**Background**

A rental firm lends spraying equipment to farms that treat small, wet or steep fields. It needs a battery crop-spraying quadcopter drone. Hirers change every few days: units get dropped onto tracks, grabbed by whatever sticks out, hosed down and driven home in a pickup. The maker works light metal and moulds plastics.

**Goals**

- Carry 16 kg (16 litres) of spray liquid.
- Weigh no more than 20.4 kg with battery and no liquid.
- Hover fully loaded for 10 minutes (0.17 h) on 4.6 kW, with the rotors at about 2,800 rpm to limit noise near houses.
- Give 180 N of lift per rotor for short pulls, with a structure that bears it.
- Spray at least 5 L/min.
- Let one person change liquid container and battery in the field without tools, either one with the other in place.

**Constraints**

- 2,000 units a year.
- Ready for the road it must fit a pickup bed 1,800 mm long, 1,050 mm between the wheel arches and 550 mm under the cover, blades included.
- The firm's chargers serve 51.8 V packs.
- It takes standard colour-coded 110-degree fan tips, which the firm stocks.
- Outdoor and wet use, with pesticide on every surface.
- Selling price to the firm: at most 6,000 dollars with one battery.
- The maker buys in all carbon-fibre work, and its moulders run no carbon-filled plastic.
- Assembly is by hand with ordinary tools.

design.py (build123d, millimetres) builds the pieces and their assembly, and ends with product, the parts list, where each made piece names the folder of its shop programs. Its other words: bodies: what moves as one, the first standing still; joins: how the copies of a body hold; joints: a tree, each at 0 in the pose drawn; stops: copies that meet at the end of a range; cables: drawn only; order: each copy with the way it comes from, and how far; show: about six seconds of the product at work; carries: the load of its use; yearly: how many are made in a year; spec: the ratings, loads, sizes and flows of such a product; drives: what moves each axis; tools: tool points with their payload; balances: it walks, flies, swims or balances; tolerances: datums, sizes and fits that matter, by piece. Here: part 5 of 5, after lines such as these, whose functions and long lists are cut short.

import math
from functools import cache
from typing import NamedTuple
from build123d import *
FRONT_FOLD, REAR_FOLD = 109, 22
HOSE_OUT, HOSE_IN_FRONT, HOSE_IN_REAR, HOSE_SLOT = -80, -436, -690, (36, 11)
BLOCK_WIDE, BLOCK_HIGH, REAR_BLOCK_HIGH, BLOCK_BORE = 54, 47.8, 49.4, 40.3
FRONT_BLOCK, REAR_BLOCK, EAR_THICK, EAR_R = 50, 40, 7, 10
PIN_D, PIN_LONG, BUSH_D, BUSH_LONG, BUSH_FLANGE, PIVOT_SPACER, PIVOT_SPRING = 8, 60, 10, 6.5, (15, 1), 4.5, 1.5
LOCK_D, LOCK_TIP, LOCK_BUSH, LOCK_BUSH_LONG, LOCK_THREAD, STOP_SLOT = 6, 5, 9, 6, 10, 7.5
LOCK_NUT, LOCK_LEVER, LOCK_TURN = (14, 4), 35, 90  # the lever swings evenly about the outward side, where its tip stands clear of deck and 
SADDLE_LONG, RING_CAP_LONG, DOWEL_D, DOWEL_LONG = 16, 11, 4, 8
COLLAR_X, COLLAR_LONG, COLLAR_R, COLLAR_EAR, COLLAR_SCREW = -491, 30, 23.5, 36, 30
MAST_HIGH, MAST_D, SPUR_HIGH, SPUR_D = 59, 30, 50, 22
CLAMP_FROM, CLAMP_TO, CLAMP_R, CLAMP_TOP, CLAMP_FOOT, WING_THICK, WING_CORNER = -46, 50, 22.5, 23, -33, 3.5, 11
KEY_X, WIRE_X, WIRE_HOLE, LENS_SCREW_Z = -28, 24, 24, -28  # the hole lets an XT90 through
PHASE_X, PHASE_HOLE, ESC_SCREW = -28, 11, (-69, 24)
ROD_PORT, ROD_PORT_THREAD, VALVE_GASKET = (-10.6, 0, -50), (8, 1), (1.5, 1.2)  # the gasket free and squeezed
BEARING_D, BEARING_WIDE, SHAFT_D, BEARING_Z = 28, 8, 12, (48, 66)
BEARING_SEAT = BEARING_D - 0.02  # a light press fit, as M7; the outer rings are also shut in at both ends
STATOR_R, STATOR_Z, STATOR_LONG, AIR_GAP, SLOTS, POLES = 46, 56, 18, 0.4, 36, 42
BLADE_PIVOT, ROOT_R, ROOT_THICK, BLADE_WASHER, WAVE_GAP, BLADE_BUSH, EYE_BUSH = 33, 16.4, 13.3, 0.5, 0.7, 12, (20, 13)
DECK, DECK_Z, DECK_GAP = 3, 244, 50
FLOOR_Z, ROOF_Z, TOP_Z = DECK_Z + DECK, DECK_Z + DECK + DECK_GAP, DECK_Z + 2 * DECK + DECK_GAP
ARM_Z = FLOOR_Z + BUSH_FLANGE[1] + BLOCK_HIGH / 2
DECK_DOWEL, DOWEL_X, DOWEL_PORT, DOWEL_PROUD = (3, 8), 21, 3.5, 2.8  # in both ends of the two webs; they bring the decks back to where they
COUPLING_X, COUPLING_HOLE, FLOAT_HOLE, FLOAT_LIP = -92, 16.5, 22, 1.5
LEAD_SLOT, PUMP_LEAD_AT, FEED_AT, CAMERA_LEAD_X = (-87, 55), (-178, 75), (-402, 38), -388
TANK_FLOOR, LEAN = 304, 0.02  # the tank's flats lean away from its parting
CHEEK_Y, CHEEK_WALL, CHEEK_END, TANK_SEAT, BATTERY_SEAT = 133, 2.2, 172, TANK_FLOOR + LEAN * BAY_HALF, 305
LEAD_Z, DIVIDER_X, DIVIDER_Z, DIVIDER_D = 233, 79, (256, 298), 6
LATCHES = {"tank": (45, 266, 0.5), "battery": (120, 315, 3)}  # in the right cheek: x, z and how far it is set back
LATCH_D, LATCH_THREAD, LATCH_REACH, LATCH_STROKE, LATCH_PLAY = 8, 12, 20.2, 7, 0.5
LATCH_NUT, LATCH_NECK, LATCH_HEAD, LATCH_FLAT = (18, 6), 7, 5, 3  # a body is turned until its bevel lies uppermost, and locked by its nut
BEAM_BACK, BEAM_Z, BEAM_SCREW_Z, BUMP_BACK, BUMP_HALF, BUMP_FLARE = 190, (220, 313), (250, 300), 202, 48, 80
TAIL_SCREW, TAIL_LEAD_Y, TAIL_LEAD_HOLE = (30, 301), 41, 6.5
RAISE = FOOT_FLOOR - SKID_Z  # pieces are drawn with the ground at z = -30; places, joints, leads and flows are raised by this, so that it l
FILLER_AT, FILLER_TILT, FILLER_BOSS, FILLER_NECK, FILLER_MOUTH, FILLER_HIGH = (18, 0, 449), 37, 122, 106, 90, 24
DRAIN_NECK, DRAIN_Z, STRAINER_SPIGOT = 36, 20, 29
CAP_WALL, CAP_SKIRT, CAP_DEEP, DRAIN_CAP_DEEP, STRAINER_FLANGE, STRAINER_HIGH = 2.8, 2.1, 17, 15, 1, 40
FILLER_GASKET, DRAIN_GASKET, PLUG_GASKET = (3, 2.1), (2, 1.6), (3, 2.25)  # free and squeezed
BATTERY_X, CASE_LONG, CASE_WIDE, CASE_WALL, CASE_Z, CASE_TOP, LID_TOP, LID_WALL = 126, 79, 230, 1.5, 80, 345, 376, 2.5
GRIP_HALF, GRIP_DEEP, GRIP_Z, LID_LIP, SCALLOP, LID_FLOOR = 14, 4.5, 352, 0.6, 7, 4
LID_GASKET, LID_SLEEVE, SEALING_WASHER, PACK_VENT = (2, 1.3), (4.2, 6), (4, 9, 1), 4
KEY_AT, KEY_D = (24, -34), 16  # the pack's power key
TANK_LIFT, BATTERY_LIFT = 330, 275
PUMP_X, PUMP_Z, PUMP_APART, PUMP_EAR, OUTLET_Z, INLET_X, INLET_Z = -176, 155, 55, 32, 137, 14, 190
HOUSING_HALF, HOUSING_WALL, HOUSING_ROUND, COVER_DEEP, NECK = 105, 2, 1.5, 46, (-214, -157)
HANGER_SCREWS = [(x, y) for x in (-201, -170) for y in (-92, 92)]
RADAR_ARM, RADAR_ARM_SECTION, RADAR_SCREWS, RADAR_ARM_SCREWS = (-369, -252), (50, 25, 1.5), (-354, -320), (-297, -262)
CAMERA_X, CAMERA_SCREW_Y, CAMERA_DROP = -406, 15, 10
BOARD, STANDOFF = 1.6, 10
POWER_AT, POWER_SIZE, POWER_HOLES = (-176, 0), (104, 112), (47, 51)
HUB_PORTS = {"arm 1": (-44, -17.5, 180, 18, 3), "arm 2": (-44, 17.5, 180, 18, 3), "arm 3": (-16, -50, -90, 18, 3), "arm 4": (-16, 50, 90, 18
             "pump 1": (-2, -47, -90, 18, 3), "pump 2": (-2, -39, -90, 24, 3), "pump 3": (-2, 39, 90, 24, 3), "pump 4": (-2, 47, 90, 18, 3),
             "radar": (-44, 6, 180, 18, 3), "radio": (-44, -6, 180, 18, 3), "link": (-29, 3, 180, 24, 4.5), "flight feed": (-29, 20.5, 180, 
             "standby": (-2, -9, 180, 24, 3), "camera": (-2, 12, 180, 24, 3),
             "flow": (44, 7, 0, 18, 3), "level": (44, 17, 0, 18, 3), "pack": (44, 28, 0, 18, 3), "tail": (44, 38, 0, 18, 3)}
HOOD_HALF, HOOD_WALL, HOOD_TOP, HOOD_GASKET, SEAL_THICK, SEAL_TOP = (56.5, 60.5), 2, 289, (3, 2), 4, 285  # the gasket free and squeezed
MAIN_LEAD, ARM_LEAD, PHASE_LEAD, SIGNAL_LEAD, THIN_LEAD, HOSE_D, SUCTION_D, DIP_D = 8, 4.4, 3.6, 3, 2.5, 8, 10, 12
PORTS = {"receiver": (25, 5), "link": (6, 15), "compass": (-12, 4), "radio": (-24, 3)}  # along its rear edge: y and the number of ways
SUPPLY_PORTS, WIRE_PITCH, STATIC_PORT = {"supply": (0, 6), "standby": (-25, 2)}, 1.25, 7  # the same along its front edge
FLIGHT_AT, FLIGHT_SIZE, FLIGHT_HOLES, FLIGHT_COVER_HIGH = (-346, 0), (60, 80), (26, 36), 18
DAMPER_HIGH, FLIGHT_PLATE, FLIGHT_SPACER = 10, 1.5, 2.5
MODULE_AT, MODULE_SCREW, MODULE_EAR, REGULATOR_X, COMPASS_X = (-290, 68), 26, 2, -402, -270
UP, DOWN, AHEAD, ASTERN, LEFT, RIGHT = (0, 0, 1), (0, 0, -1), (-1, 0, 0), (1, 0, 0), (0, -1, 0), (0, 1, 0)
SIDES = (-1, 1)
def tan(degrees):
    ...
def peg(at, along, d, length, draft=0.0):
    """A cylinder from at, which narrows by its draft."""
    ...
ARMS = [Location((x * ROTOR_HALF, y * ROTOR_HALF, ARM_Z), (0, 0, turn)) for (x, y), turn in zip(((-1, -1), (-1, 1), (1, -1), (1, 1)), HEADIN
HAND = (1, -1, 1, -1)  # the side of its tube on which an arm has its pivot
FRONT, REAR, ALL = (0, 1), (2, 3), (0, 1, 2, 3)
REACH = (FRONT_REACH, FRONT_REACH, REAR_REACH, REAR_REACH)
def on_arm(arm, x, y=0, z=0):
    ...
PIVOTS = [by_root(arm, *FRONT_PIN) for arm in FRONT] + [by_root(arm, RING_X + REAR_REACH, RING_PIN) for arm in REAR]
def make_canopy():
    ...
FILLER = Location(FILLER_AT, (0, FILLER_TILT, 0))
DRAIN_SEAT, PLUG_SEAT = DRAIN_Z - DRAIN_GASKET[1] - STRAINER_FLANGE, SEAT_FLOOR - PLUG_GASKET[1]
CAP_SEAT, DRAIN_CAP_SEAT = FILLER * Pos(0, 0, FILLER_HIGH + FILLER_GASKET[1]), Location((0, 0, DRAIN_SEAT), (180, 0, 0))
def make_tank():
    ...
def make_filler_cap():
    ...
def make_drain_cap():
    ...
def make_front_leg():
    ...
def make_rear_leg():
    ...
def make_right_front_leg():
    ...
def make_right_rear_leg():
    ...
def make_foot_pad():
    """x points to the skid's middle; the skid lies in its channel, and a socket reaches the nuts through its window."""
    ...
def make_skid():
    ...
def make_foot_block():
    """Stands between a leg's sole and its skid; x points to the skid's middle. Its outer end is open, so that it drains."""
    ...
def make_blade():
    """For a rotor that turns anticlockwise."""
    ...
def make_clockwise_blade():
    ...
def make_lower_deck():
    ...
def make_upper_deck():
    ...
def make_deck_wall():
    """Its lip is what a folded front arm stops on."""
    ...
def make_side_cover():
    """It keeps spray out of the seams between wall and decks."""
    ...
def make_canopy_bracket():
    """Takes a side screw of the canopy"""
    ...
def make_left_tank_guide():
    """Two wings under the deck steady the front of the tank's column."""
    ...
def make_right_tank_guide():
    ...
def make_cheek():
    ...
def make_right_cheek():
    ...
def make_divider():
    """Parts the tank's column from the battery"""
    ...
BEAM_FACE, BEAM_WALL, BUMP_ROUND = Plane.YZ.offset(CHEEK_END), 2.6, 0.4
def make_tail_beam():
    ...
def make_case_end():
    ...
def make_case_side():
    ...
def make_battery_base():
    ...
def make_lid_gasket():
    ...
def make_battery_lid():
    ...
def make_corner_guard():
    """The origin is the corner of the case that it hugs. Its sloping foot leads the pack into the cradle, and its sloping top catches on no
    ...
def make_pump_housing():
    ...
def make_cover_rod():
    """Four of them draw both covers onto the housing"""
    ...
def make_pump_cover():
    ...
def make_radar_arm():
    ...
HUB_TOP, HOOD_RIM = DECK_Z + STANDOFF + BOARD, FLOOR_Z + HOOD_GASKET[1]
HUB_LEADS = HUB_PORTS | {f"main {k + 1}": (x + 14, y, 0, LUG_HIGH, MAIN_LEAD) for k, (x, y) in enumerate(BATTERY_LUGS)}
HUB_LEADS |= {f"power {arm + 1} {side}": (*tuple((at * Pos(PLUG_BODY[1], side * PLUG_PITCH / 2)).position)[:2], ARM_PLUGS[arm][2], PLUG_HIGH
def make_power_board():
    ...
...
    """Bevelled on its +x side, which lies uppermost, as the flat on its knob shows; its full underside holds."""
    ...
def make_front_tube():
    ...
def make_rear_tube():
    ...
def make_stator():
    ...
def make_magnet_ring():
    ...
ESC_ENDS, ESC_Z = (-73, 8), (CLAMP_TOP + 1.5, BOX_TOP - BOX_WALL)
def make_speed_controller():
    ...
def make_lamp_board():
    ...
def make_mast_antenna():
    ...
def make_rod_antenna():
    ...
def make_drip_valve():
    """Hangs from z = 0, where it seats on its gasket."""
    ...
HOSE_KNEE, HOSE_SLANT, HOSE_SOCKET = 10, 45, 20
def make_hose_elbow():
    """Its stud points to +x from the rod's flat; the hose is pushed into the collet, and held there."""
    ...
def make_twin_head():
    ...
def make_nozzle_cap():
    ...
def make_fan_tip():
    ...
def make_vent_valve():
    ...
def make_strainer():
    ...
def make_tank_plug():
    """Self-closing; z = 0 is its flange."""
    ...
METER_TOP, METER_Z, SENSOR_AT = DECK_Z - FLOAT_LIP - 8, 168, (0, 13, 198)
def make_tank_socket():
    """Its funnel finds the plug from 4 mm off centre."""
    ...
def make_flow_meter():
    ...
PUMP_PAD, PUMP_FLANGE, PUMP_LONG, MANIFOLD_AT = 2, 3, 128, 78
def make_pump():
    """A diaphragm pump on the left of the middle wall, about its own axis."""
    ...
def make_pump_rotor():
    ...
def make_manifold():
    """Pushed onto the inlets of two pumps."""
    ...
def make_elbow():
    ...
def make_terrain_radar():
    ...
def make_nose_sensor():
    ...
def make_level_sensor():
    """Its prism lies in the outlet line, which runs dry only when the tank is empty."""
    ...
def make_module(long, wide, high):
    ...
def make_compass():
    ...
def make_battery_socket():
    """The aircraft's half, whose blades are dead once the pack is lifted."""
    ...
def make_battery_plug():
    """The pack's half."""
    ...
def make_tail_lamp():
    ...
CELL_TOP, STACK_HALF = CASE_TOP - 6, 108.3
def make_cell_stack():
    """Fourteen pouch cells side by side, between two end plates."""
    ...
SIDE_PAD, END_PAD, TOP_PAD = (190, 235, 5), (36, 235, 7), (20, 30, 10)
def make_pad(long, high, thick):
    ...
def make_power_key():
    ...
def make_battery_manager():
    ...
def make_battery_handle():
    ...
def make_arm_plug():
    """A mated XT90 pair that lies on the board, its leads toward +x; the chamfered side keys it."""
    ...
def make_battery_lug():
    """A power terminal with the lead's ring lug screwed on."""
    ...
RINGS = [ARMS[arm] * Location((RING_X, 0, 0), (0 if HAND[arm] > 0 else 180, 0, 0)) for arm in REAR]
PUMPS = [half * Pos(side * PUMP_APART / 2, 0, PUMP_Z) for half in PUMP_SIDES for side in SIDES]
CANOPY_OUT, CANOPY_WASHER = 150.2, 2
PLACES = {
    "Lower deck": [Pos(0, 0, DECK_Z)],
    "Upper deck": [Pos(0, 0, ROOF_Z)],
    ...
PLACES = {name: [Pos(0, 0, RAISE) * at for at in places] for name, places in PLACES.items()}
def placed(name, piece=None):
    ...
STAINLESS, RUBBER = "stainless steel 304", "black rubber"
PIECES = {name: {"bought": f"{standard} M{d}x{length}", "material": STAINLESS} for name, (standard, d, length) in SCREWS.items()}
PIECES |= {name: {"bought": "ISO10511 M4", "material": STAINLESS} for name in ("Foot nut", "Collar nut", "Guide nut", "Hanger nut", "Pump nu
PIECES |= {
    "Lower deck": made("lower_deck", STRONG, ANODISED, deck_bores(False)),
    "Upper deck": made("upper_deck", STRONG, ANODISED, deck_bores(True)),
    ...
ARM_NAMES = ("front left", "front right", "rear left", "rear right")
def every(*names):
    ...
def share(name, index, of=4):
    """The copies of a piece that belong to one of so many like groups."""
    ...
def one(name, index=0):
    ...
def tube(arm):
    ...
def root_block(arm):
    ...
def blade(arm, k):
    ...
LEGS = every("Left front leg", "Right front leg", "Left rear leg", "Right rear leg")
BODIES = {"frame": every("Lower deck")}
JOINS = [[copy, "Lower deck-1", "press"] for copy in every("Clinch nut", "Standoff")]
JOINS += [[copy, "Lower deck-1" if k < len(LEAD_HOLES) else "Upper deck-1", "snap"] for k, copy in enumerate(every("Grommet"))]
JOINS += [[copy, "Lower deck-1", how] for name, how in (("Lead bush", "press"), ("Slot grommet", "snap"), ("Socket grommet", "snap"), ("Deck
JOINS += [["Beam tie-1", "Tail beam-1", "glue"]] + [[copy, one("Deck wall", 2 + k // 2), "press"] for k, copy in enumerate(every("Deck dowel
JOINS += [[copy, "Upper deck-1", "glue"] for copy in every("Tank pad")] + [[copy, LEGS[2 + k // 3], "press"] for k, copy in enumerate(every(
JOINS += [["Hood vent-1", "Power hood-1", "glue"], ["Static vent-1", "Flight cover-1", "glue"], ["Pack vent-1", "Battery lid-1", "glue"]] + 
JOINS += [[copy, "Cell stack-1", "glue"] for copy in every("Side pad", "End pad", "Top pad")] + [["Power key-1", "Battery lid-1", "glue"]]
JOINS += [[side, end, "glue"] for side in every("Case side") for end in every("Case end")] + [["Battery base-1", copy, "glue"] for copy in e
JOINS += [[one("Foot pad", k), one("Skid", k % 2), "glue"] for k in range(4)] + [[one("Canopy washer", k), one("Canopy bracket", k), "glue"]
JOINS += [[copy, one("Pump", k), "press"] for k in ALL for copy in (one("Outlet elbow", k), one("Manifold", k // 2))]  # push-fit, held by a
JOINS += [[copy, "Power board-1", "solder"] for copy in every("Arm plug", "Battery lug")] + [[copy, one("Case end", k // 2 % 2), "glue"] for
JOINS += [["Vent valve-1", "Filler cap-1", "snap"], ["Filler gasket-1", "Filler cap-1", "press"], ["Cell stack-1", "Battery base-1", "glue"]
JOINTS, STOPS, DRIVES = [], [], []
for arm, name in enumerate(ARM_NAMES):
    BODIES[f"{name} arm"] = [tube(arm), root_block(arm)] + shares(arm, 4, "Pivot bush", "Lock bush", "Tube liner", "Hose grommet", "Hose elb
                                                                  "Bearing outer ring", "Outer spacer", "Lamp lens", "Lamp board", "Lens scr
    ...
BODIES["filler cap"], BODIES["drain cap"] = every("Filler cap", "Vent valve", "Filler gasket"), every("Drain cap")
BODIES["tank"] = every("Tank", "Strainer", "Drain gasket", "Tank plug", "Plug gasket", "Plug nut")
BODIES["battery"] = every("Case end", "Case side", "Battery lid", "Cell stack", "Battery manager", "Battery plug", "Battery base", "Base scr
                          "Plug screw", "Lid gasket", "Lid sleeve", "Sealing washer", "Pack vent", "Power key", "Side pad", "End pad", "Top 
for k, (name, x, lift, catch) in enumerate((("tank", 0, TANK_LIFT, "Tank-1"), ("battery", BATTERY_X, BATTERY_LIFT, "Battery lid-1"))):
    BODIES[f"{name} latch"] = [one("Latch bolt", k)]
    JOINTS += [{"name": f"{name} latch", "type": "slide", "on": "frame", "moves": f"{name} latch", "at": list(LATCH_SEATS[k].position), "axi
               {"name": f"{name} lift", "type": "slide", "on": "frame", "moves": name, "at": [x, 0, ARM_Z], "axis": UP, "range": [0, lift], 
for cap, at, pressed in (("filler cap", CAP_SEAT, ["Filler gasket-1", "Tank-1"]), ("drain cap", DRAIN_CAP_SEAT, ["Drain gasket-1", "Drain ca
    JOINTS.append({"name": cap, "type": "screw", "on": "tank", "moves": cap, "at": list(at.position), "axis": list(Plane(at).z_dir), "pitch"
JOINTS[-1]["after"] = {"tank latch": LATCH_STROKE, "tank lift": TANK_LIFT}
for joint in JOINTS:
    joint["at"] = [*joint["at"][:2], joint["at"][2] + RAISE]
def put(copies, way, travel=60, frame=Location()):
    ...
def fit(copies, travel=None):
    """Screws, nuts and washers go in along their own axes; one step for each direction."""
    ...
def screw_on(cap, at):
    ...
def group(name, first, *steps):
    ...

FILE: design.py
def arm_steps(arm):
    name, at, mine = ARM_NAMES[arm], ARMS[arm], lambda piece: share(piece, arm)
    outer, inner, bushes = mine("Bearing outer ring"), mine("Bearing inner ring"), mine("Pivot bush")
    bell = group(f"{name} bell", mine("Motor bell"), put(mine("Motor shaft"), UP, 45), put(mine("Magnet ring"), DOWN, 40))
    motor = group(f"{name} motor", mine("Motor base"), put([outer[1], inner[1]], DOWN, 35), put(mine("Outer spacer") + mine("Inner spacer"), DOWN, 30), put([outer[0], inner[0]], DOWN, 20), put(mine("Motor stator"), UP, 30),
                  bell, put(f"@{name} bell", UP, 45), *fit(mine("End washer")), *fit(mine("End screw, thread lock")))
    nozzle = group(f"{name} nozzle", mine("Drip valve"), put(mine("Valve gasket"), UP, 30), put(mine("Twin head"), DOWN, 20), *fit(mine("Fan tip")), *fit(mine("Nozzle cap"), 30))
    steps = [put(root_block(arm), AHEAD, 60, at), *fit(mine("Cross bolt") + mine("Tube liner")), put(mine("Lock bush") + mine("Hose grommet"), DOWN, 10)]
    if arm in REAR:
        half, ring = lambda piece: share(piece, arm - 2, 2), RINGS[arm - 2]
        steps += [group(f"{name} saddle", half("Pivot saddle"), *fit(half("Saddle dowel"))), put(f"@{name} saddle", RIGHT, 30, ring), put(half("Ring cap"), LEFT, 30, ring), *fit(half("Ring screw")),
                  group(f"{name} mast", half("Upper collar"), *fit(half("Positioning antenna"), 15), *fit(half("Mast nut"), 60)), put(f"@{name} mast", UP, 30),
                  group(f"{name} spur", half("Lower collar"), *fit(half("Radio antenna"), 15), *fit(half("Rod nut"), 50)), put(f"@{name} spur", DOWN, 30), *fit(half("Collar screw")), *fit(half("Collar nut"))]
    steps += [put(bushes[0], DOWN, 10), put(bushes[1], UP, 10), put(mine("Tube clamp"), ASTERN, 60, at), *fit(mine("Key screw, thread lock")), *fit(mine("Pinch screw")),
              group(f"{name} controller", mine("Controller box"), put(mine("Speed controller"), DOWN, 35), *fit(mine("Controller screw"))), put(f"@{name} controller", UP, 20), motor, put(f"@{name} motor", UP, 20), *fit(mine("Motor screw, thread lock")),
              group(f"{name} lamp", mine("Lamp lens"), put(mine("Lamp board"), AHEAD, 20, at)), put(f"@{name} lamp", ASTERN, 20, at), *fit(mine("Lens screw") + mine("Lamp screw")),
              put(mine("Drop rod"), DOWN, 20), *fit(mine("Rod screw")), put(mine("Hose elbow"), AHEAD, 10, at), nozzle, put(f"@{name} nozzle", DOWN, 40)]
    lock = group(f"{name} plunger", mine("Lock body") + mine("Lock pin"), put(mine("Lock nut"), UP, 15))
    # One hand slides the arm in between the decks and holds it, while the other drops the bolt in.
    side = -HAND[arm]
    way_in = put(f"@{name} arm", (0, side, 0), 80) if arm in REAR else put(f"@{name} arm", (-1, side * tan(35), 0), 120) | {"turn": {"at": [*PIVOTS[arm], ARM_Z + RAISE], "axis": [0, 0, HAND[arm]], "angle": 60}}
    return [group(f"{name} arm", tube(arm), *steps), way_in, *fit(mine("Pivot bolt"), 75), lock, put(f"@{name} plunger", DOWN, 9)]


def propeller_steps(arm):
    mine, washers = lambda piece: share(piece, arm), share("Blade washer", arm)
    blades = [step for k, bush in enumerate(mine("Eye bush")) for step in (group(f"blade {2 * arm + k + 1}", blade(arm, k), put(bush, UP, 20)), put(f"@blade {2 * arm + k + 1}", UP, 30))]
    return [put(mine("Propeller hub"), UP, 20), *fit(mine("Blade bush")), *fit(mine("Blade wave washer"), 16), *fit(washers[::2], 16), *blades, *fit(washers[1::2]), put(mine("Hub plate"), UP, 20),
            *fit(mine("Blade bolt, thread lock")), *fit(mine("Hub screw, thread lock"))]


def from_both_sides(name, travel):
    return [put(share(name, k, 2), way, travel) for k, way in enumerate((LEFT, RIGHT))]


# Leads and hoses have no steps: they go through each tube before its lamp, and are plugged in before the lead seals and the hood
ORDER = [
    {"put": every("Lower deck")}, *fit(every("Clinch nut")), *fit(every("Grommet")[:-2] + every("Lead bush", "Slot grommet", "Socket grommet", "Deck tie", "Hood gasket")), put(every("Standoff"), DOWN, 15),
    *[group(f"web {k + 1}", one("Deck wall", 2 + k), *fit(share("Deck dowel", k, 2))) for k in range(2)], put("@web 1", UP, 20), put("@web 2", UP, 20), put(every("Deck wall")[:2] + every("Deck post"), UP, 20),
    group("cradle", "Left cheek-1", put(every("Divider"), RIGHT, 15), put("Right cheek-1", RIGHT, 15), *fit(every("Cheek tie"), 15),
          group("tail", "Tail beam-1", *fit(every("Beam tie"), 20), put("Battery socket-1", AHEAD, 35), put("Tail lamp-1", ASTERN, 15), *fit(every("Tail screw"))), put("@tail", ASTERN, 20), *fit(every("Beam screw"))),
    put("@cradle", ASTERN, 70), *fit(every("Lower deck screw, thread lock")),
    put("Tank socket-1", UP, 30), *fit(every("Socket nut"), 20), put("Flow meter-1", DOWN, 20), *fit(every("Level sensor"), 15),
    put(every("Left tank guide"), LEFT, 30), put(every("Right tank guide"), RIGHT, 30), *fit(every("Guide screw")), *fit(every("Guide nut"), 20),
    group("radar", "Radar arm-1", put("Terrain radar-1", DOWN, 20), *fit(every("Radar screw"), 35)), put("@radar", DOWN, 20), *fit(every("Radar arm screw"), 35),
    *fit(every("Camera spacer")), put("Nose camera-1", DOWN, 20), *fit(every("Camera screw")),
    put(LEGS[:2], DOWN, 20), *fit(every("Front leg washer")), *fit(every("Front leg screw", "Leg roof screw, thread lock")),
    *[step for k, way in enumerate((LEFT, RIGHT)) for step in (group(f"rear leg {k + 1}", LEGS[2 + k], *fit(share("Rear leg sleeve", k, 2), 30)), put(f"@rear leg {k + 1}", way, 60))], *fit(every("Rear leg screw")),
    put(every("Foot block"), DOWN, 20), put(every("Skid"), DOWN, 20), *fit(every("Foot screw")), *fit(every("Foot nut")), put(every("Foot pad"), DOWN, 20),
    group("pumps", "Pump housing-1", *fit(every("Pump mount"), 110), *[put([one("Pump", k), one("Pump rotor", k)], LEFT if k < 2 else RIGHT, 110) for k in ALL], *fit(every("Pump bolt"), 110), *fit(every("Pump nut"), 110),
          *[{"put": [one("Manifold", k)], "path": [[0, -side * 17, 0], [0, 0, 16], [0, side * 90, 0]]} for k, side in enumerate(SIDES)],
          put(every("Cover rod"), LEFT, 2 * HOUSING_HALF), *from_both_sides("Pump cover", 50), *fit(every("Cover screw"), 55), *from_both_sides("Outlet elbow", 20)),
    put("@pumps", DOWN, 140), *fit(every("Hanger screw")), *[{"put": [copy], "path": [[0, 0, -7], [sum(NECK) / 2 - x, 0, 0], [0, math.copysign(70, y), 0]]} for copy, (x, y) in zip(every("Hanger nut"), HANGER_SCREWS)],
    group("power", "Power board-1", put(every("Arm plug", "Battery lug"), UP, 15)), put("@power", UP, 50), *fit(every("Board pillar"), 15),
    group("avionics", "Upper deck-1", *fit(every("Grommet")[-2:]), put(every("Radio", "Positioning receiver", "Regulator", "Compass", "Tank pad", "Flight damper"), UP, 20), put("Service regulator-1", DOWN, 20), *fit(every("Module screw", "Compass screw")),
          put("Flight plate-1", UP, 20), *fit(every("Flight spacer")), put("Flight board-1", UP, 20), put("Flight cover-1", UP, 20), *fit(every("Flight cover screw", "Static vent"))),
    put("@avionics", UP, 60), *fit(every("Upper deck screw, thread lock")), put(every("Canopy bracket"), UP, 20), *fit(every("Bracket screw")), *fit(every("Side cover")), *fit(every("Side cover screw")),
    *[step for arm in ALL for step in arm_steps(arm)], *fit(every("Stop screw")),
    put(every("Front lead seal", "Rear lead seal", "Side lead seal"), UP, 70), group("hood", "Power hood-1", *fit(every("Hood vent"))), put("@hood", UP, 70), *fit(every("Hood washer")), *fit(every("Hood screw")),
    *[{"put": [copy], "path": [[0, 0, -down], [0, math.copysign(60, y), 0]]} for name, down in (("Pivot spacer", 15.5), ("Pivot spring washer", 11), ("Pivot nut", 9.5)) for copy, (_, y) in zip(every(name), PIVOTS)],
    *fit(share("Canopy washer", 0, 2)), put("Canopy-1", AHEAD, 300), *fit(share("Canopy washer", 1, 2)), *fit(every("Canopy screw")),
    *[step for arm in ALL for step in propeller_steps(arm)],
    group("tank", "Tank-1", put("Plug gasket-1", DOWN, 10), put("Tank plug-1", DOWN, 30),
          {"put": ["Plug nut-1"], "path": [[0, 0, 22], [60, 0, 36], list((FILLER * Pos(0, 0, 170)).position - (FILLER * Pos(0, 0, -105)).position)]},
          put("Drain gasket-1", DOWN, 10), put("Strainer-1", DOWN, 60), screw_on("Drain cap-1", DRAIN_CAP_SEAT),
          group("filler cap", "Filler cap-1", put(every("Filler gasket", "Vent valve"), DOWN, 25, FILLER)), screw_on("@filler cap", CAP_SEAT)),
    group("battery", "Battery base-1", put(every("Case end"), UP, 10), *fit(every("Base screw, thread lock")), *fit(every("Case side")),
          group("cells", "Cell stack-1", *fit(every("Side pad", "End pad", "Top pad")), put("Battery manager-1", UP, 20)), put("@cells", UP, 275), *fit(every("Lid gasket"), 60),
          *[put(copy, (1, 1, 0), 10, at) for copy, at in zip(every("Corner guard"), PLACES["Corner guard"])],
          group("lid", "Battery lid-1", put("Pack vent-1", UP, 10), put(every("Battery handle", "Power key"), UP, 10), put(every("Lid sleeve") + every("Sealing washer")[4:], DOWN, 10), *fit(every("Handle screw")), put("Battery plug-1", DOWN, 35), *fit(every("Plug screw"))),
          put("@lid", UP, 50), *fit(every("Sealing washer")[:4], 32), *fit(every("Lid screw"), 32)),
    put("@tank", UP, TANK_LIFT), put("@battery", UP, BATTERY_LIFT),
    *[step for k, way in enumerate(([[15, 8, 0], [0, 0, -100]], [[0, 0, 100]])) for step in (group(f"latch {k + 1}", [one("Latch body", k), one("Latch bolt", k)], put(one("Latch nut", k), LEFT, 30)), {"put": [f"@latch {k + 1}"], "path": [[0, 21, 0], *way]})],
]


# ---------------------------------------------------------------- cables and hoses but for the hoses' ends

BEND, TIE_MIDDLE = 3.2, 5.2  # least radius, in diameters; and how far a tie holds its leads from the wall
RED, GREY, HOSE = "red rubber", "grey rubber", "#c8c8c4 plastic"
PORT_Z, ELBOW_TOP = FLIGHT_Z + BOARD + 2, OUTLET_Z + 24


def cable(d, finish, *corners):
    """Straight between its corners, which are (body, point) or a point on the frame, and bent round each."""
    bodies, points = zip(*[(c[0], Vector(c[1])) if len(tuple(c)) == 2 else ("frame", Vector(c)) for c in corners])
    ways = [(b - a).normalized() for a, b in zip(points, points[1:])]
    marks = [(bodies[0], points[0], ways[0])]
    for body, corner, into, out in zip(bodies[1:], points[1:], ways, ways[1:]):
        reach = BEND * d * tan(into.get_angle(out) / 2) + 0.05
        marks += [(body, corner - into * reach, into), (body, corner + out * reach, out)]
    marks.append((bodies[-1], points[-1], ways[-1]))
    kept = [mark for k, mark in enumerate(marks) if k in (0, len(marks) - 1) or min((mark[1] - other[1]).length for other in (marks[k - 1], marks[-1])) > 1.5]
    return {"d": d, "finish": finish, "through": [[body, [round(v, 2) for v in at + Vector(0, 0, RAISE)], [round(v, 4) for v in way]] for body, at, way in kept]}


def off_hub(name, run, colour, *corners):
    """A lead from the power board, straight through the hood's seal to a corner this far outside the wall, and on."""
    x, y, heading, high, d = HUB_LEADS[name]
    start, way = Vector(POWER_AT[0] + x, POWER_AT[1] + y, HUB_TOP + high), Vector(ASTERN).rotate(Axis.Z, heading)
    outside = start + way * (HOOD_HALF[heading in (90, -90)] + run - way.dot(Vector(x, y)))
    return cable(d, colour, *[start - Vector(0, 0, high)] * (name in HUB_PORTS), start, outside, *corners)


def arm_cables(arm):
    side, front = -HAND[arm], arm in FRONT
    inside = lambda x, y, z: (f"{ARM_NAMES[arm]} arm", on_arm(arm, x, y, z))
    tail = -REACH[arm] - (FRONT_BLOCK if front else REAR_BLOCK)

    def to_root(loop, y, z):
        """A service loop in a braided sleeve, clear of both decks, then through the liner and between the cross bolts."""
        return [*[(a, side * b, c) for a, b, c in loop], on_arm(arm, tail - 24, y, z), inside(tail - 2, y, z)]

    def to_controller(y, low, high):
        turn = ESC_ENDS[1] + (high - low) / 2
        return [inside(turn, y, low), inside(turn, y, high), inside(ESC_ENDS[1], y, high)]

    found = []
    for pole, colour in zip(SIDES, (RUBBER, RED)):
        k = -pole * side if front else pole * side  # 1 for the lead that lies nearer the tail or the arm
        run, loop = (71 - 3 * k, [(-303.5 + 3 * k, 52 + 2.5 * k, 287 + 2 * k)]) if front else (24 - 3 * k, [(-203 + 3 * k, 84.5 - 3 * k, 260.6), (-203 + 3 * k, 84.5 - 3 * k, 293)])
        found.append(off_hub(f"power {arm + 1} {pole}", run, colour, *to_root(loop, 2.4 * k * side, 4), *to_controller(2.4 * k * side, 4, 33)))
    found.append(off_hub(f"arm {arm + 1}", 82 if front else 52, GREY, *to_root([(-314.5, 46, 274)] if front else [], 0, -1), *to_controller(0, -1, 37)))
    found += [cable(PHASE_LEAD, RUBBER, inside(PHASE_X + x + 1, y, ESC_Z[1]), inside(PHASE_X + x - 6, y, STATOR_Z)) for x, y in ((-1.1, -1.9), (-1.1, 1.9), (2.4, 0))]
    found.append(cable(2, GREY, inside(ESC_ENDS[1], 5.8, 36), inside(WIRE_X, 5.8, 36), inside(WIRE_X, 5.8, 0), inside(CLAMP_TO - 2, 5.8, 0)))
    pump_x, pump_y = PUMP_X + (-1 if front else 1) * PUMP_APART / 2, side * (PUMP_LONG + 31)
    slot, under = (HOSE_IN_FRONT, (-30, -36)) if front else (HOSE_IN_REAR, (-25, -44))
    knee_x, knee_z = ROD_PORT[0] - HOSE_KNEE, CLAMP_FOOT + ROD_PORT[2]
    found.append(cable(HOSE_D, HOSE, (pump_x, pump_y, ELBOW_TOP), (pump_x, pump_y + 3 * side, ELBOW_TOP + 25), inside(slot + under[0], 0, under[1]), inside(slot + 7, 0, -12),
                       inside(knee_x + (knee_z + 12) / tan(HOSE_SLANT), 0, -12), inside(knee_x - 5 / tan(HOSE_SLANT), 0, knee_z + 5)))
    for end, stud in () if front else ((1, MAST_HIGH - 11), (-1, 9 - SPUR_HIGH)):
        lane, x, y = 7 * end, MODULE_AT[0] - 3 + 3 * side, end * (MODULE_AT[1] - 18)
        found.append(cable(THIN_LEAD, RUBBER, inside(COLLAR_X, 0, stud), inside(COLLAR_X, 0, end * 8), inside(COLLAR_X - 30, lane, 0), inside(tail - 2, lane, 0), on_arm(arm, tail - 14, lane, 0),
                           (-150, side * (69 + 2 * end), 293), (-246, side * (54 + 2 * end), 293), (x, y - end * 14, 290), (x, y - end * 14, PORT_Z), (x, y, PORT_Z)))
    return found


def to_the_tail(side, z):
    """Under the deck, along the foot of a cheek and into the tail beam. Tied on both sides of their bend, the battery's leads stay 2 clear of the pack as it lifts."""
    y = side * (CHEEK_Y - CHEEK_WALL - TIE_MIDDLE)
    return (-20, y, z), (BEAM_BACK - BEAM_WALL - TIE_MIDDLE, y, z)


def frame_cables():
    found, beam_x, rear_edge, (slot_x, slot_y) = [], BEAM_BACK - BEAM_WALL - TIE_MIDDLE, FLIGHT_AT[0] + FLIGHT_SIZE[0] / 2, LEAD_SLOT
    for k, (side, colour) in enumerate(zip(SIDES, (RUBBER, RED))):
        z = LEAD_Z - side * (MAIN_LEAD / 2 + 0.1)  # the two battery leads lie one on the other all the way, and so make no loop
        found.append(off_hub(f"main {k + 1}", 25, colour, (-83 - side, -69 + side, z), *to_the_tail(-1, z), (beam_x, side * 24, z), (beam_x, side * 24, 276)))
        found += [cable(6, colour, *[("battery", (BATTERY_X + x, side * y, z)) for x, y, z in points])
                  for points in (((-6, 92, CELL_TOP), (-6, 82, CELL_TOP + 13), (-6, 58, CELL_TOP + 11)), ((20, 10, CELL_TOP + 16), (36, 10, CELL_TOP + 27), (58, 10, CASE_TOP - 0.5)))]
        found.append(cable(SUCTION_D, HOSE, (COUPLING_X, side * 17, METER_Z), (COUPLING_X + 4, side * (MANIFOLD_AT - 1), INLET_Z - 3), (PUMP_X - side * INLET_X + PUMP_APART / 2 + 12, side * MANIFOLD_AT, INLET_Z)))
        port = PORTS["receiver" if side > 0 else "radio"][0]
        found.append(cable(SIGNAL_LEAD, GREY, (rear_edge, port, PORT_Z), (MODULE_AT[0] - 10, port, PORT_Z), (MODULE_AT[0] - 10, side * (MODULE_AT[1] - 18), PORT_Z)))
    for k, pump in enumerate(PUMPS):
        side, toward, upper = math.copysign(1, HUB_PORTS[f"pump {k + 1}"][1]), math.copysign(1, pump.position.X - PUMP_X), k in (1, 2)
        y = PUMP_LEAD_AT[1] + (2 if upper else -1.5)
        found.append(off_hub(f"pump {k + 1}", y - HOOD_HALF[1], RUBBER, (PUMP_LEAD_AT[0], side * y, 206), (pump.position.X - toward * 8.5, side * 58, PUMP_Z + 20.3)))
    barb, radar_z, module_y, standby_y = PLUG_SEAT + 22, DECK_Z - RADAR_ARM_SECTION[1] - 3, 18 - MODULE_AT[1], SUPPLY_PORTS["standby"][0]
    return found + [
        cable(DIP_D, HOSE, *[("tank", at) for at in ((COUPLING_X, 0, barb), (COUPLING_X, 0, barb + 42), (0, 0, barb + 42), (0, 0, DRAIN_SEAT + STRAINER_HIGH))]),
        cable(2, GREY, *[("battery", (BATTERY_X + KEY_AT[0], KEY_AT[1], z)) for z in (LID_TOP, CELL_TOP + 16)]),
        off_hub("flow", 11, GREY, (slot_x - 3, slot_y - 12, 256), (slot_x - 3, slot_y - 12, 236), (-99, 42, 209), (COUPLING_X - 6.4, 8.7, 209)),
        off_hub("level", 11, GREY, (slot_x - 3, slot_y - 7, 258), (slot_x - 3, slot_y - 7, 232), (-99, 44, SENSOR_AT[2]), (COUPLING_X, SENSOR_AT[1] + 10, SENSOR_AT[2])),
        off_hub("pack", 13, GREY, (slot_x, slot_y + 3, 262), (slot_x + 2, slot_y + 9, LEAD_Z - 2), *to_the_tail(1, LEAD_Z - 2), (beam_x, 0, LEAD_Z + 14), (beam_x, 0, 276)),
        off_hub("tail", 11, GREY, (slot_x, slot_y + 9, 264), (slot_x + 2, slot_y + 13, LEAD_Z + 2), *to_the_tail(1, LEAD_Z + 2), (beam_x, TAIL_LEAD_Y, LEAD_Z + 8), (beam_x, TAIL_LEAD_Y, TAIL_SCREW[1]), (BUMP_BACK, TAIL_LEAD_Y, TAIL_SCREW[1])),
        off_hub("link", 62, GREY, (rear_edge + 21, PORTS["link"][0], PORT_Z), (rear_edge, PORTS["link"][0], PORT_Z)),
        off_hub("flight feed", 110, RUBBER, (*FEED_AT, 280), (*FEED_AT, PORT_Z - 2), (FEED_AT[0], 22, PORT_Z - 2)),
        off_hub("standby", 56, RUBBER, (-312, -12, 288), (FEED_AT[0], -FEED_AT[1], 286), (FEED_AT[0], -FEED_AT[1], PORT_Z), (REGULATOR_X + 14, standby_y, PORT_Z), (rear_edge - FLIGHT_SIZE[0], standby_y, PORT_Z)),
        off_hub("camera", 100, RUBBER, (CAMERA_LEAD_X + 4, 24, 262), (CAMERA_LEAD_X + 4, 24, DECK_Z - CAMERA_DROP)),
        off_hub("service feed", 100, RUBBER, (REGULATOR_X + 22, -9, 283)),
        off_hub("radio", 56, RUBBER, (MODULE_AT[0] - 14, -30, 285), (MODULE_AT[0] - 14, -30, TOP_Z + 9), (MODULE_AT[0] - 14, module_y, TOP_Z + 9)),
        off_hub("radar", 60, GREY, (-330, -46, 264), (-330, -46, radar_z), (-330, -32, radar_z)),
        cable(SIGNAL_LEAD, RUBBER, (REGULATOR_X + 14, 0, PORT_Z), (rear_edge - FLIGHT_SIZE[0], 0, PORT_Z)),
        cable(SIGNAL_LEAD, GREY, (rear_edge, PORTS["compass"][0], PORT_Z), (COMPASS_X - 25, PORTS["compass"][0], PORT_Z), (COMPASS_X - 5.4, -2.6, TOP_Z + 6)),
        cable(SIGNAL_LEAD, GREY, (CAMERA_LEAD_X, 0, DECK_Z - CAMERA_DROP), (CAMERA_LEAD_X, 0, 262), *[(MODULE_AT[0] + 6, y, z) for y, z in ((-34, 268), (-34, PORT_Z), (module_y, PORT_Z))]),
    ]


CABLES = frame_cables() + [found for arm in ALL for found in arm_cables(arm)]


if __name__ == "__main__":
    assembly = Compound(children=[
        *placed("Lower deck", make_lower_deck()),  # Lower deck
        *placed("Upper deck", make_upper_deck()),  # Upper deck
        *placed("Deck wall", make_deck_wall()),  # Deck wall
        *placed("Deck dowel", bought(peg((0, 0, 0), UP, *DECK_DOWEL))),  # Deck dowel
        *placed("Side cover", make_side_cover()),  # Side cover
        *placed("Side cover screw"),  # Side cover screw
        *placed("Deck post", make_deck_post()),  # Deck post
        *placed("Lower deck screw, thread lock"),  # Lower deck screw, thread lock
        *placed("Upper deck screw, thread lock"),  # Upper deck screw, thread lock
        *placed("Clinch nut", make_clinch_nut()),  # Clinch nut
        *placed("Standoff", make_standoff()),  # Standoff
        *placed("Grommet", make_grommet()),  # Grommet
        *placed("Lead bush", make_lead_bush()),  # Lead bush
        *placed("Slot grommet", make_slot_grommet()),  # Slot grommet
        *placed("Deck tie", make_lead_tie(11, 20.5)),  # Deck tie
        *placed("Cheek tie", make_lead_tie(20, 10.6)),  # Cheek tie
        *placed("Beam tie", make_lead_tie(20, 10.6)),  # Beam tie
        *placed("Tank pad", make_tank_pad()),  # Tank pad
        *placed("Canopy bracket", make_canopy_bracket()),  # Canopy bracket
        *placed("Bracket screw"),  # Bracket screw
        *placed("Canopy", make_canopy()),  # Canopy
        *placed("Canopy washer", make_ring(4.2, 10, CANOPY_WASHER)),  # Canopy washer
        *placed("Canopy screw"),  # Canopy screw
        *placed("Left cheek", make_cheek()),  # Left cheek
        *placed("Right cheek", make_right_cheek()),  # Right cheek
        *placed("Tail beam", make_tail_beam()),  # Tail beam
        *placed("Battery socket", make_battery_socket()),  # Battery socket
        *placed("Tail lamp", make_tail_lamp()),  # Tail lamp
        *placed("Divider", make_divider()),  # Divider
        *placed("Latch body", make_latch_body()),  # Latch body
        *placed("Latch bolt", make_latch_bolt()),  # Latch bolt
        *placed("Latch nut", make_nut(LATCH_THREAD, *LATCH_NUT)),  # Latch nut
        *placed("Beam screw"),  # Beam screw
        *placed("Tail screw"),  # Tail screw
        *placed("Left front leg", make_front_leg()),  # Left front leg
        *placed("Right front leg", make_right_front_leg()),  # Right front leg
        *placed("Left rear leg", make_rear_leg()),  # Left rear leg
        *placed("Right rear leg", make_right_rear_leg()),  # Right rear leg
        *placed("Front leg washer", make_ring(4.3, 9, 0.8)),  # Front leg washer
        *placed("Front leg screw"),  # Front leg screw
        *placed("Leg roof screw, thread lock"),  # Leg roof screw, thread lock
        *placed("Rear leg screw"),  # Rear leg screw
        *placed("Rear leg sleeve", make_limiter()),  # Rear leg sleeve
        *placed("Skid", make_skid()),  # Skid
        *placed("Foot block", make_foot_block()),  # Foot block
        *placed("Foot pad", make_foot_pad()),  # Foot pad
        *placed("Foot screw"),  # Foot screw
        *placed("Foot nut", make_nut(4, 7, 3.2, 5)),  # Foot nut
        *placed("Pivot bolt", make_pivot_bolt()),  # Pivot bolt
        *placed("Pivot spacer", make_ring(PIN_D + 0.2, 14, PIVOT_SPACER)),  # Pivot spacer
        *placed("Pivot spring washer", make_ring(6.4, 14, PIVOT_SPRING)),  # Pivot spring washer
        *placed("Pivot nut", make_nut(6, 10, 5.2, 7)),  # Pivot nut
        *placed("Pivot bush", make_pivot_bush()),  # Pivot bush
        *placed("Lock body", make_plunger_body()),  # Lock body
        *placed("Lock nut", make_nut(LOCK_THREAD, *LOCK_NUT)),  # Lock nut
        *placed("Lock pin", make_plunger_pin()),  # Lock pin
        *placed("Lock bush", make_bush((LOCK_D + 0.02, LOCK_TIP - 0.3), LOCK_BUSH, LOCK_BUSH_LONG)),  # Lock bush
        *placed("Stop screw"),  # Stop screw
        *placed("Front root block", make_front_root_block()),  # Front root block
        *placed("Rear root block", make_rear_root_block()),  # Rear root block
        *placed("Cross bolt"),  # Cross bolt
        *placed("Front arm tube", make_front_tube()),  # Front arm tube
        *placed("Rear arm tube", make_rear_tube()),  # Rear arm tube
        *placed("Pivot saddle", make_pivot_saddle()),  # Pivot saddle
        *placed("Saddle dowel", bought(peg((0, 0, 0), UP, DOWEL_D, DOWEL_LONG))),  # Saddle dowel
        *placed("Tube liner", make_tube_liner()),  # Tube liner
        *placed("Hose grommet", make_hose_grommet()),  # Hose grommet
        *placed("Ring cap", make_ring_cap()),  # Ring cap
        *placed("Ring screw"),  # Ring screw
        *placed("Upper collar", make_upper_collar()),  # Upper collar
        *placed("Lower collar", make_lower_collar()),  # Lower collar
        *placed("Collar screw"),  # Collar screw
        *placed("Collar nut", make_nut(4, 7, 3.2, 5)),  # Collar nut
        *placed("Positioning antenna", make_mast_antenna()),  # Positioning antenna
        *placed("Mast nut", make_nut(MAST_STUD, 16, 5)),  # Mast nut
        *placed("Radio antenna", make_rod_antenna()),  # Radio antenna
        *placed("Rod nut", make_nut(SPUR_STUD, 10, 3)),  # Rod nut
        *placed("Tube clamp", make_tube_clamp()),  # Tube clamp
        *placed("Controller box", make_controller_box()),  # Controller box
        *placed("Speed controller", make_speed_controller()),  # Speed controller
        *placed("Controller screw"),  # Controller screw
        *placed("Motor base", make_motor_base()),  # Motor base
        *placed("Motor stator", make_stator()),  # Motor stator
        *placed("Motor shaft", make_motor_shaft()),  # Motor shaft
        *placed("Motor bell", make_motor_bell()),  # Motor bell

        *placed("Magnet ring", make_magnet_ring()),  # Magnet ring
        *placed("Pinch screw"),  # Pinch screw
        *placed("Key screw, thread lock"),  # Key screw, thread lock
        *placed("Motor screw, thread lock"),  # Motor screw, thread lock
        *placed("Bearing outer ring", make_ring(17.5, BEARING_D, BEARING_WIDE)),  # Bearing outer ring
        *placed("Bearing inner ring", make_ring(SHAFT_D, 17.1, BEARING_WIDE)),  # Bearing inner ring
        *placed("Outer spacer", make_outer_spacer()),  # Outer spacer
        *placed("Inner spacer", make_inner_spacer()),  # Inner spacer
        *placed("End washer", make_ring(5.3, 15, 1.2)),  # End washer
        *placed("End screw, thread lock"),  # End screw, thread lock
        *placed("Propeller hub", make_propeller_hub()),  # Propeller hub
        *placed("Hub plate", make_hub_plate()),  # Hub plate
        *placed("Hub screw, thread lock"),  # Hub screw, thread lock
        *placed("Blade bolt, thread lock"),  # Blade bolt, thread lock
        *placed("Blade bush", make_ring(6.2, BLADE_BUSH, BLADE_GAP)),  # Blade bush
        *placed("Eye bush", make_bush((BLADE_BUSH + 0.08, BLADE_BUSH + 0.08), *EYE_BUSH)),  # Eye bush
        *placed("Blade wave washer", make_ring(BLADE_BUSH + 0.4, 20, 0.5)),  # Blade wave washer
        *placed("Blade washer", make_ring(BLADE_BUSH + 0.2, 30, BLADE_WASHER)),  # Blade washer
        *placed("Anticlockwise blade", make_blade()),  # Anticlockwise blade
        *placed("Clockwise blade", make_clockwise_blade()),  # Clockwise blade
        *placed("Lamp lens", make_lamp_lens()),  # Lamp lens
        *placed("Lamp board", make_lamp_board()),  # Lamp board
        *placed("Lens screw"),  # Lens screw
        *placed("Lamp screw"),  # Lamp screw
        *placed("Drop rod", make_drop_rod()),  # Drop rod
        *placed("Rod screw"),  # Rod screw
        *placed("Hose elbow", make_hose_elbow()),  # Hose elbow
        *placed("Valve gasket", make_ring(ROD_THREAD[0], 17, VALVE_GASKET[0])),  # Valve gasket
        *placed("Drip valve", make_drip_valve()),  # Drip valve
        *placed("Twin head", make_twin_head()),  # Twin head
        *placed("Nozzle cap", make_nozzle_cap()),  # Nozzle cap
        *placed("Fan tip", make_fan_tip()),  # Fan tip
        *placed("Tank", make_tank()),  # Tank
        *placed("Filler cap", make_filler_cap()),  # Filler cap
        *placed("Vent valve", make_vent_valve()),  # Vent valve
        *placed("Filler gasket", make_ring(FILLER_MOUTH - 2, FILLER_NECK + 1, FILLER_GASKET[0])),  # Filler gasket
        *placed("Drain cap", make_drain_cap()),  # Drain cap
        *placed("Strainer", make_strainer()),  # Strainer
        *placed("Drain gasket", make_ring(STRAINER_SPIGOT, DRAIN_NECK, DRAIN_GASKET[0])),  # Drain gasket
        *placed("Tank plug", make_tank_plug()),  # Tank plug
        *placed("Plug gasket", make_ring(16, 24, PLUG_GASKET[0])),  # Plug gasket
        *placed("Plug nut", make_nut(16, 24, 8)),  # Plug nut
        *placed("Tank socket", make_tank_socket()),  # Tank socket
        *placed("Socket grommet", make_socket_grommet()),  # Socket grommet
        *placed("Socket nut", make_nut(16, 24, 8)),  # Socket nut
        *placed("Flow meter", make_flow_meter()),  # Flow meter
        *placed("Left tank guide", make_left_tank_guide()),  # Left tank guide
        *placed("Right tank guide", make_right_tank_guide()),  # Right tank guide
        *placed("Guide screw"),  # Guide screw
        *placed("Guide nut", make_nut(4, 7, 3.2, 5)),  # Guide nut
        *placed("Level sensor", make_level_sensor()),  # Level sensor
        *placed("Pump housing", make_pump_housing()),  # Pump housing
        *placed("Hanger screw"),  # Hanger screw
        *placed("Hanger nut", make_nut(4, 7, 3.2, 5)),  # Hanger nut
        *placed("Pump", make_pump()),  # Pump
        *placed("Pump rotor", make_pump_rotor()),  # Pump rotor
        *placed("Pump mount", make_ring(4.3, 12, PUMP_PAD)),  # Pump mount
        *placed("Pump bolt"),  # Pump bolt
        *placed("Pump nut", make_nut(4, 7, 3.2, 5)),  # Pump nut
        *placed("Manifold", make_manifold()),  # Manifold
        *placed("Cover rod", make_cover_rod()),  # Cover rod
        *placed("Pump cover", make_pump_cover()),  # Pump cover
        *placed("Cover screw"),  # Cover screw
        *placed("Outlet elbow", make_elbow()),  # Outlet elbow
        *placed("Radar arm", make_radar_arm()),  # Radar arm
        *placed("Terrain radar", make_terrain_radar()),  # Terrain radar
        *placed("Radar screw"),  # Radar screw
        *placed("Radar arm screw"),  # Radar arm screw
        *placed("Nose camera", make_nose_sensor()),  # Nose camera
        *placed("Camera spacer", make_ring(4.3, 10, CAMERA_DROP)),  # Camera spacer
        *placed("Camera screw"),  # Camera screw
        *placed("Power board", make_power_board()),  # Power board
        *placed("Board pillar", make_board_pillar()),  # Board pillar
        *placed("Hood screw"),  # Hood screw
        *placed("Power hood", make_power_hood()),  # Power hood
        *placed("Hood gasket", make_hood_gasket()),  # Hood gasket
        *placed("Front lead seal", make_lead_seal(180)),  # Front lead seal
        *placed("Rear lead seal", make_lead_seal(0)),  # Rear lead seal
        *placed("Side lead seal", make_lead_seal(90)),  # Side lead seal
        *placed("Hood vent", make_vent()),  # Hood vent
        *placed("Hood washer", make_ring(3.1, 7, 0.5)),  # Hood washer
        *placed("Arm plug", make_arm_plug()),  # Arm plug
        *placed("Battery lug", make_battery_lug()),  # Battery lug
        *placed("Flight board", make_flight_board()),  # Flight board
        *placed("Flight cover", make_flight_cover()),  # Flight cover
        *placed("Static vent", make_vent()),  # Static vent
        *placed("Flight cover screw"),  # Flight cover screw
        *placed("Flight damper", make_damper()),  # Flight damper
        *placed("Flight plate", make_flight_plate()),  # Flight plate
        *placed("Flight spacer", make_ring(3.2, 6, FLIGHT_SPACER)),  # Flight spacer
        *placed("Radio", make_module(44, 36, 24)),  # Radio
        *placed("Positioning receiver", make_module(44, 36, 24)),  # Positioning receiver
        *placed("Regulator", make_module(44, 28, 22)),  # Regulator
        *placed("Service regulator", make_module(44, 28, 22)),  # Service regulator
        *placed("Module screw"),  # Module screw
        *placed("Compass", make_compass()),  # Compass
        *placed("Compass screw"),  # Compass screw
        *placed("Case end", make_case_end()),  # Case end
        *placed("Case side", make_case_side()),  # Case side
        *placed("Battery lid", make_battery_lid()),  # Battery lid
        *placed("Cell stack", make_cell_stack()),  # Cell stack
        *placed("Battery manager", make_battery_manager()),  # Battery manager
        *placed("Battery plug", make_battery_plug()),  # Battery plug
        *placed("Plug screw"),  # Plug screw
        *placed("Battery base", make_battery_base()),  # Battery base
        *placed("Base screw, thread lock"),  # Base screw, thread lock
        *placed("Lid sleeve", make_ring(*LID_SLEEVE, LID_GASKET[1] + LID_FLOOR)),  # Lid sleeve
        *placed("Sealing washer", make_ring(*SEALING_WASHER)),  # Sealing washer
        *placed("Pack vent", make_vent()),  # Pack vent
        *placed("Lid screw"),  # Lid screw
        *placed("Battery handle", make_battery_handle()),  # Battery handle
        *placed("Handle screw"),  # Handle screw
        *placed("Corner guard", make_corner_guard()),  # Corner guard
        *placed("Lid gasket", make_lid_gasket()),  # Lid gasket
        *placed("Power key", make_power_key()),  # Power key
        *placed("Side pad", make_pad(*SIDE_PAD)),  # Side pad
        *placed("End pad", make_pad(*END_PAD)),  # End pad
        *placed("Top pad", make_pad(*TOP_PAD)),  # Top pad
    ])

ROTORS, PUMP_JOINTS = [f"{name} rotor" for name in ARM_NAMES], [f"pump {k + 1}" for k in ALL]
LOCK_JOINTS, LATCH_JOINTS = [f"{name} lock" for name in ARM_NAMES], [f"{name} latch" for name in LATCHES]
THRUST = 180  # newtons a rotor, 1.86 times that of loaded hover
FLOWS = [  # the rigid passages between the hoses: coupling and flow meter, and a drop rod with its nozzle set
    {"of": "water", "bar": 0.3, "in": [COUPLING_X, 0, TANK_FLOOR + 18 + RAISE], "out": [COUPLING_X, -15, METER_Z + RAISE], "bore": 6},
    {"of": "water", "bar": 5, "in": list((PLACES["Hose elbow"][0] * Pos(-HOSE_KNEE - 11, 0, 11)).position), "out": list((PLACES["Fan tip"][0] * Pos(0, 0, 39)).position), "bore": 3},
]

product = {
    "name": "A16 crop-spraying quadcopter drone",
    "yearly": 2000,
    "pieces": PIECES,
    "bodies": BODIES,
    "joins": JOINS,
    "joints": JOINTS,
    "stops": STOPS,
    "drives": DRIVES,
    "tools": [{"on": "Tank-1", "at": [-36, 0, 274 + RAISE], "payload_kg": 16}],  # the middle of the liquid
    "balances": True,  # it flies
    "carries": [{"on": ["Tank-1"], "newtons": 160}],
    # 51.8 V, 90 A in loaded hover and 360 A for seconds at full thrust: cell stack, battery manager (switch and fuse), blade connector, two 6 AWG leads, power board.
    #   Each rotor motor: its speed controller, by three phase leads; the controller by an XT90 and two 12 AWG leads, 23 A in hover and 90 A at 9 N m.
    #   Each pump motor: its own controller, by a fused three-core lead (supply, return, speed), 0.6 A.
    #   The two regulators: a fused lead each, 0.1 and 0.5 A. They stand 100 V, and the suppressor clamps the bus at 97. Every small plug latches.
    # 12 V, 0.3 A, from the regulator: the flight board and nothing else. If it fails, a diode on that board takes the standby lead of the service regulator.
    # 12 V, 1.9 A, from the service regulator: the power board, with a fuse for every lead that leaves it.
    #   Each speed controller and the arm lamp behind it: a five-core lead, with its own throttle pulse; CAN, at 250 kbit/s, only reports.
    #   Terrain radar and battery CAN: a four-core lead each. Flow meter and level sensor: a three-core lead each. Tail lamp: a pair, switched on the flight board.
    #   Radio: a pair, 0.33 A, a data lead to the flight board, and two aerials. Nose camera: a pair of its own, 0.5 A, and a video lead to the radio.
    # 5 V, 0.6 A: the flight board's converter. Positioning receiver (two aerials) and compass: a fused lead each.
    # There are no brakes, encoders or fans. The remote control stops the motors; the key on the battery's lid works the manager's switch, which cuts all supply.
    "cables": CABLES,
    "tolerances": {"Motor base": {"features": [{"at": [BEARING_SEAT / 2, 0, BEARING_Z[1]], "size": "H7"}]},
                   "Motor shaft": {"features": [{"at": [SHAFT_D / 2, 0, BEARING_Z[1]], "size": "js5"}]},
                   **{name: {"datums": [[(bore + d) / 4, 0, 0]], "features": [{"at": [(bore + d) / 4, 0, SPACER_LONG], "place": 0.02}]} for name, (bore, d) in (("Inner spacer", INNER_SPACER), ("Outer spacer", OUTER_SPACER))},
                   "Front root block": {"datums": [[-25, 0, -BLOCK_HIGH / 2]], "features": [{"at": [-25, 0, BLOCK_HIGH / 2], "place": 0.04}]},
                   "Pivot saddle": {"datums": [[0, 20, -BLOCK_HIGH / 2]], "features": [{"at": [0, 20, BLOCK_HIGH / 2], "place": 0.06}]},
                   "Deck wall": {"datums": [[15, 1, 0]], "features": [{"at": [15, 1, DECK_GAP], "place": 0.06}]},
                   "together": [["Upper deck", "Lower deck"]]},
    "order": ORDER,
    "show": [
        {"move": dict.fromkeys(LATCH_JOINTS, LATCH_STROKE), "seconds": 0.1},
        {"move": {"battery lift": 130, "tank lift": 200}, "seconds": 0.6},
        {"move": {"battery lift": 0, "tank lift": 0}, "seconds": 0.6},
        {"move": dict.fromkeys(LATCH_JOINTS, 0), "seconds": 0.1},
        {"light": True, "seconds": 0.2},
        {"move": dict.fromkeys(ROTORS, 1890) | dict.fromkeys(PUMP_JOINTS, 1440), "seconds": 3, "steady": True},
        {"move": dict.fromkeys(LOCK_JOINTS, LOCK_TURN), "seconds": 0.2},
        {"move": {f"{ARM_NAMES[arm]} fold": REAR_FOLD for arm in REAR}, "seconds": 0.6},
        {"move": {f"{ARM_NAMES[arm]} fold": FRONT_FOLD for arm in FRONT}, "seconds": 1.2},
    ],
    "spec": {"grams": 20430, "volts": 51.8, "watts": 4600, "run_hours": 0.17, "rpm": 2800, "use": "outdoor, wet", "flows": FLOWS,
             "loads": [{"on": one("Propeller hub", arm), "newtons": THRUST, "way": UP} for arm in (FRONT[0], REAR[0])]},
}
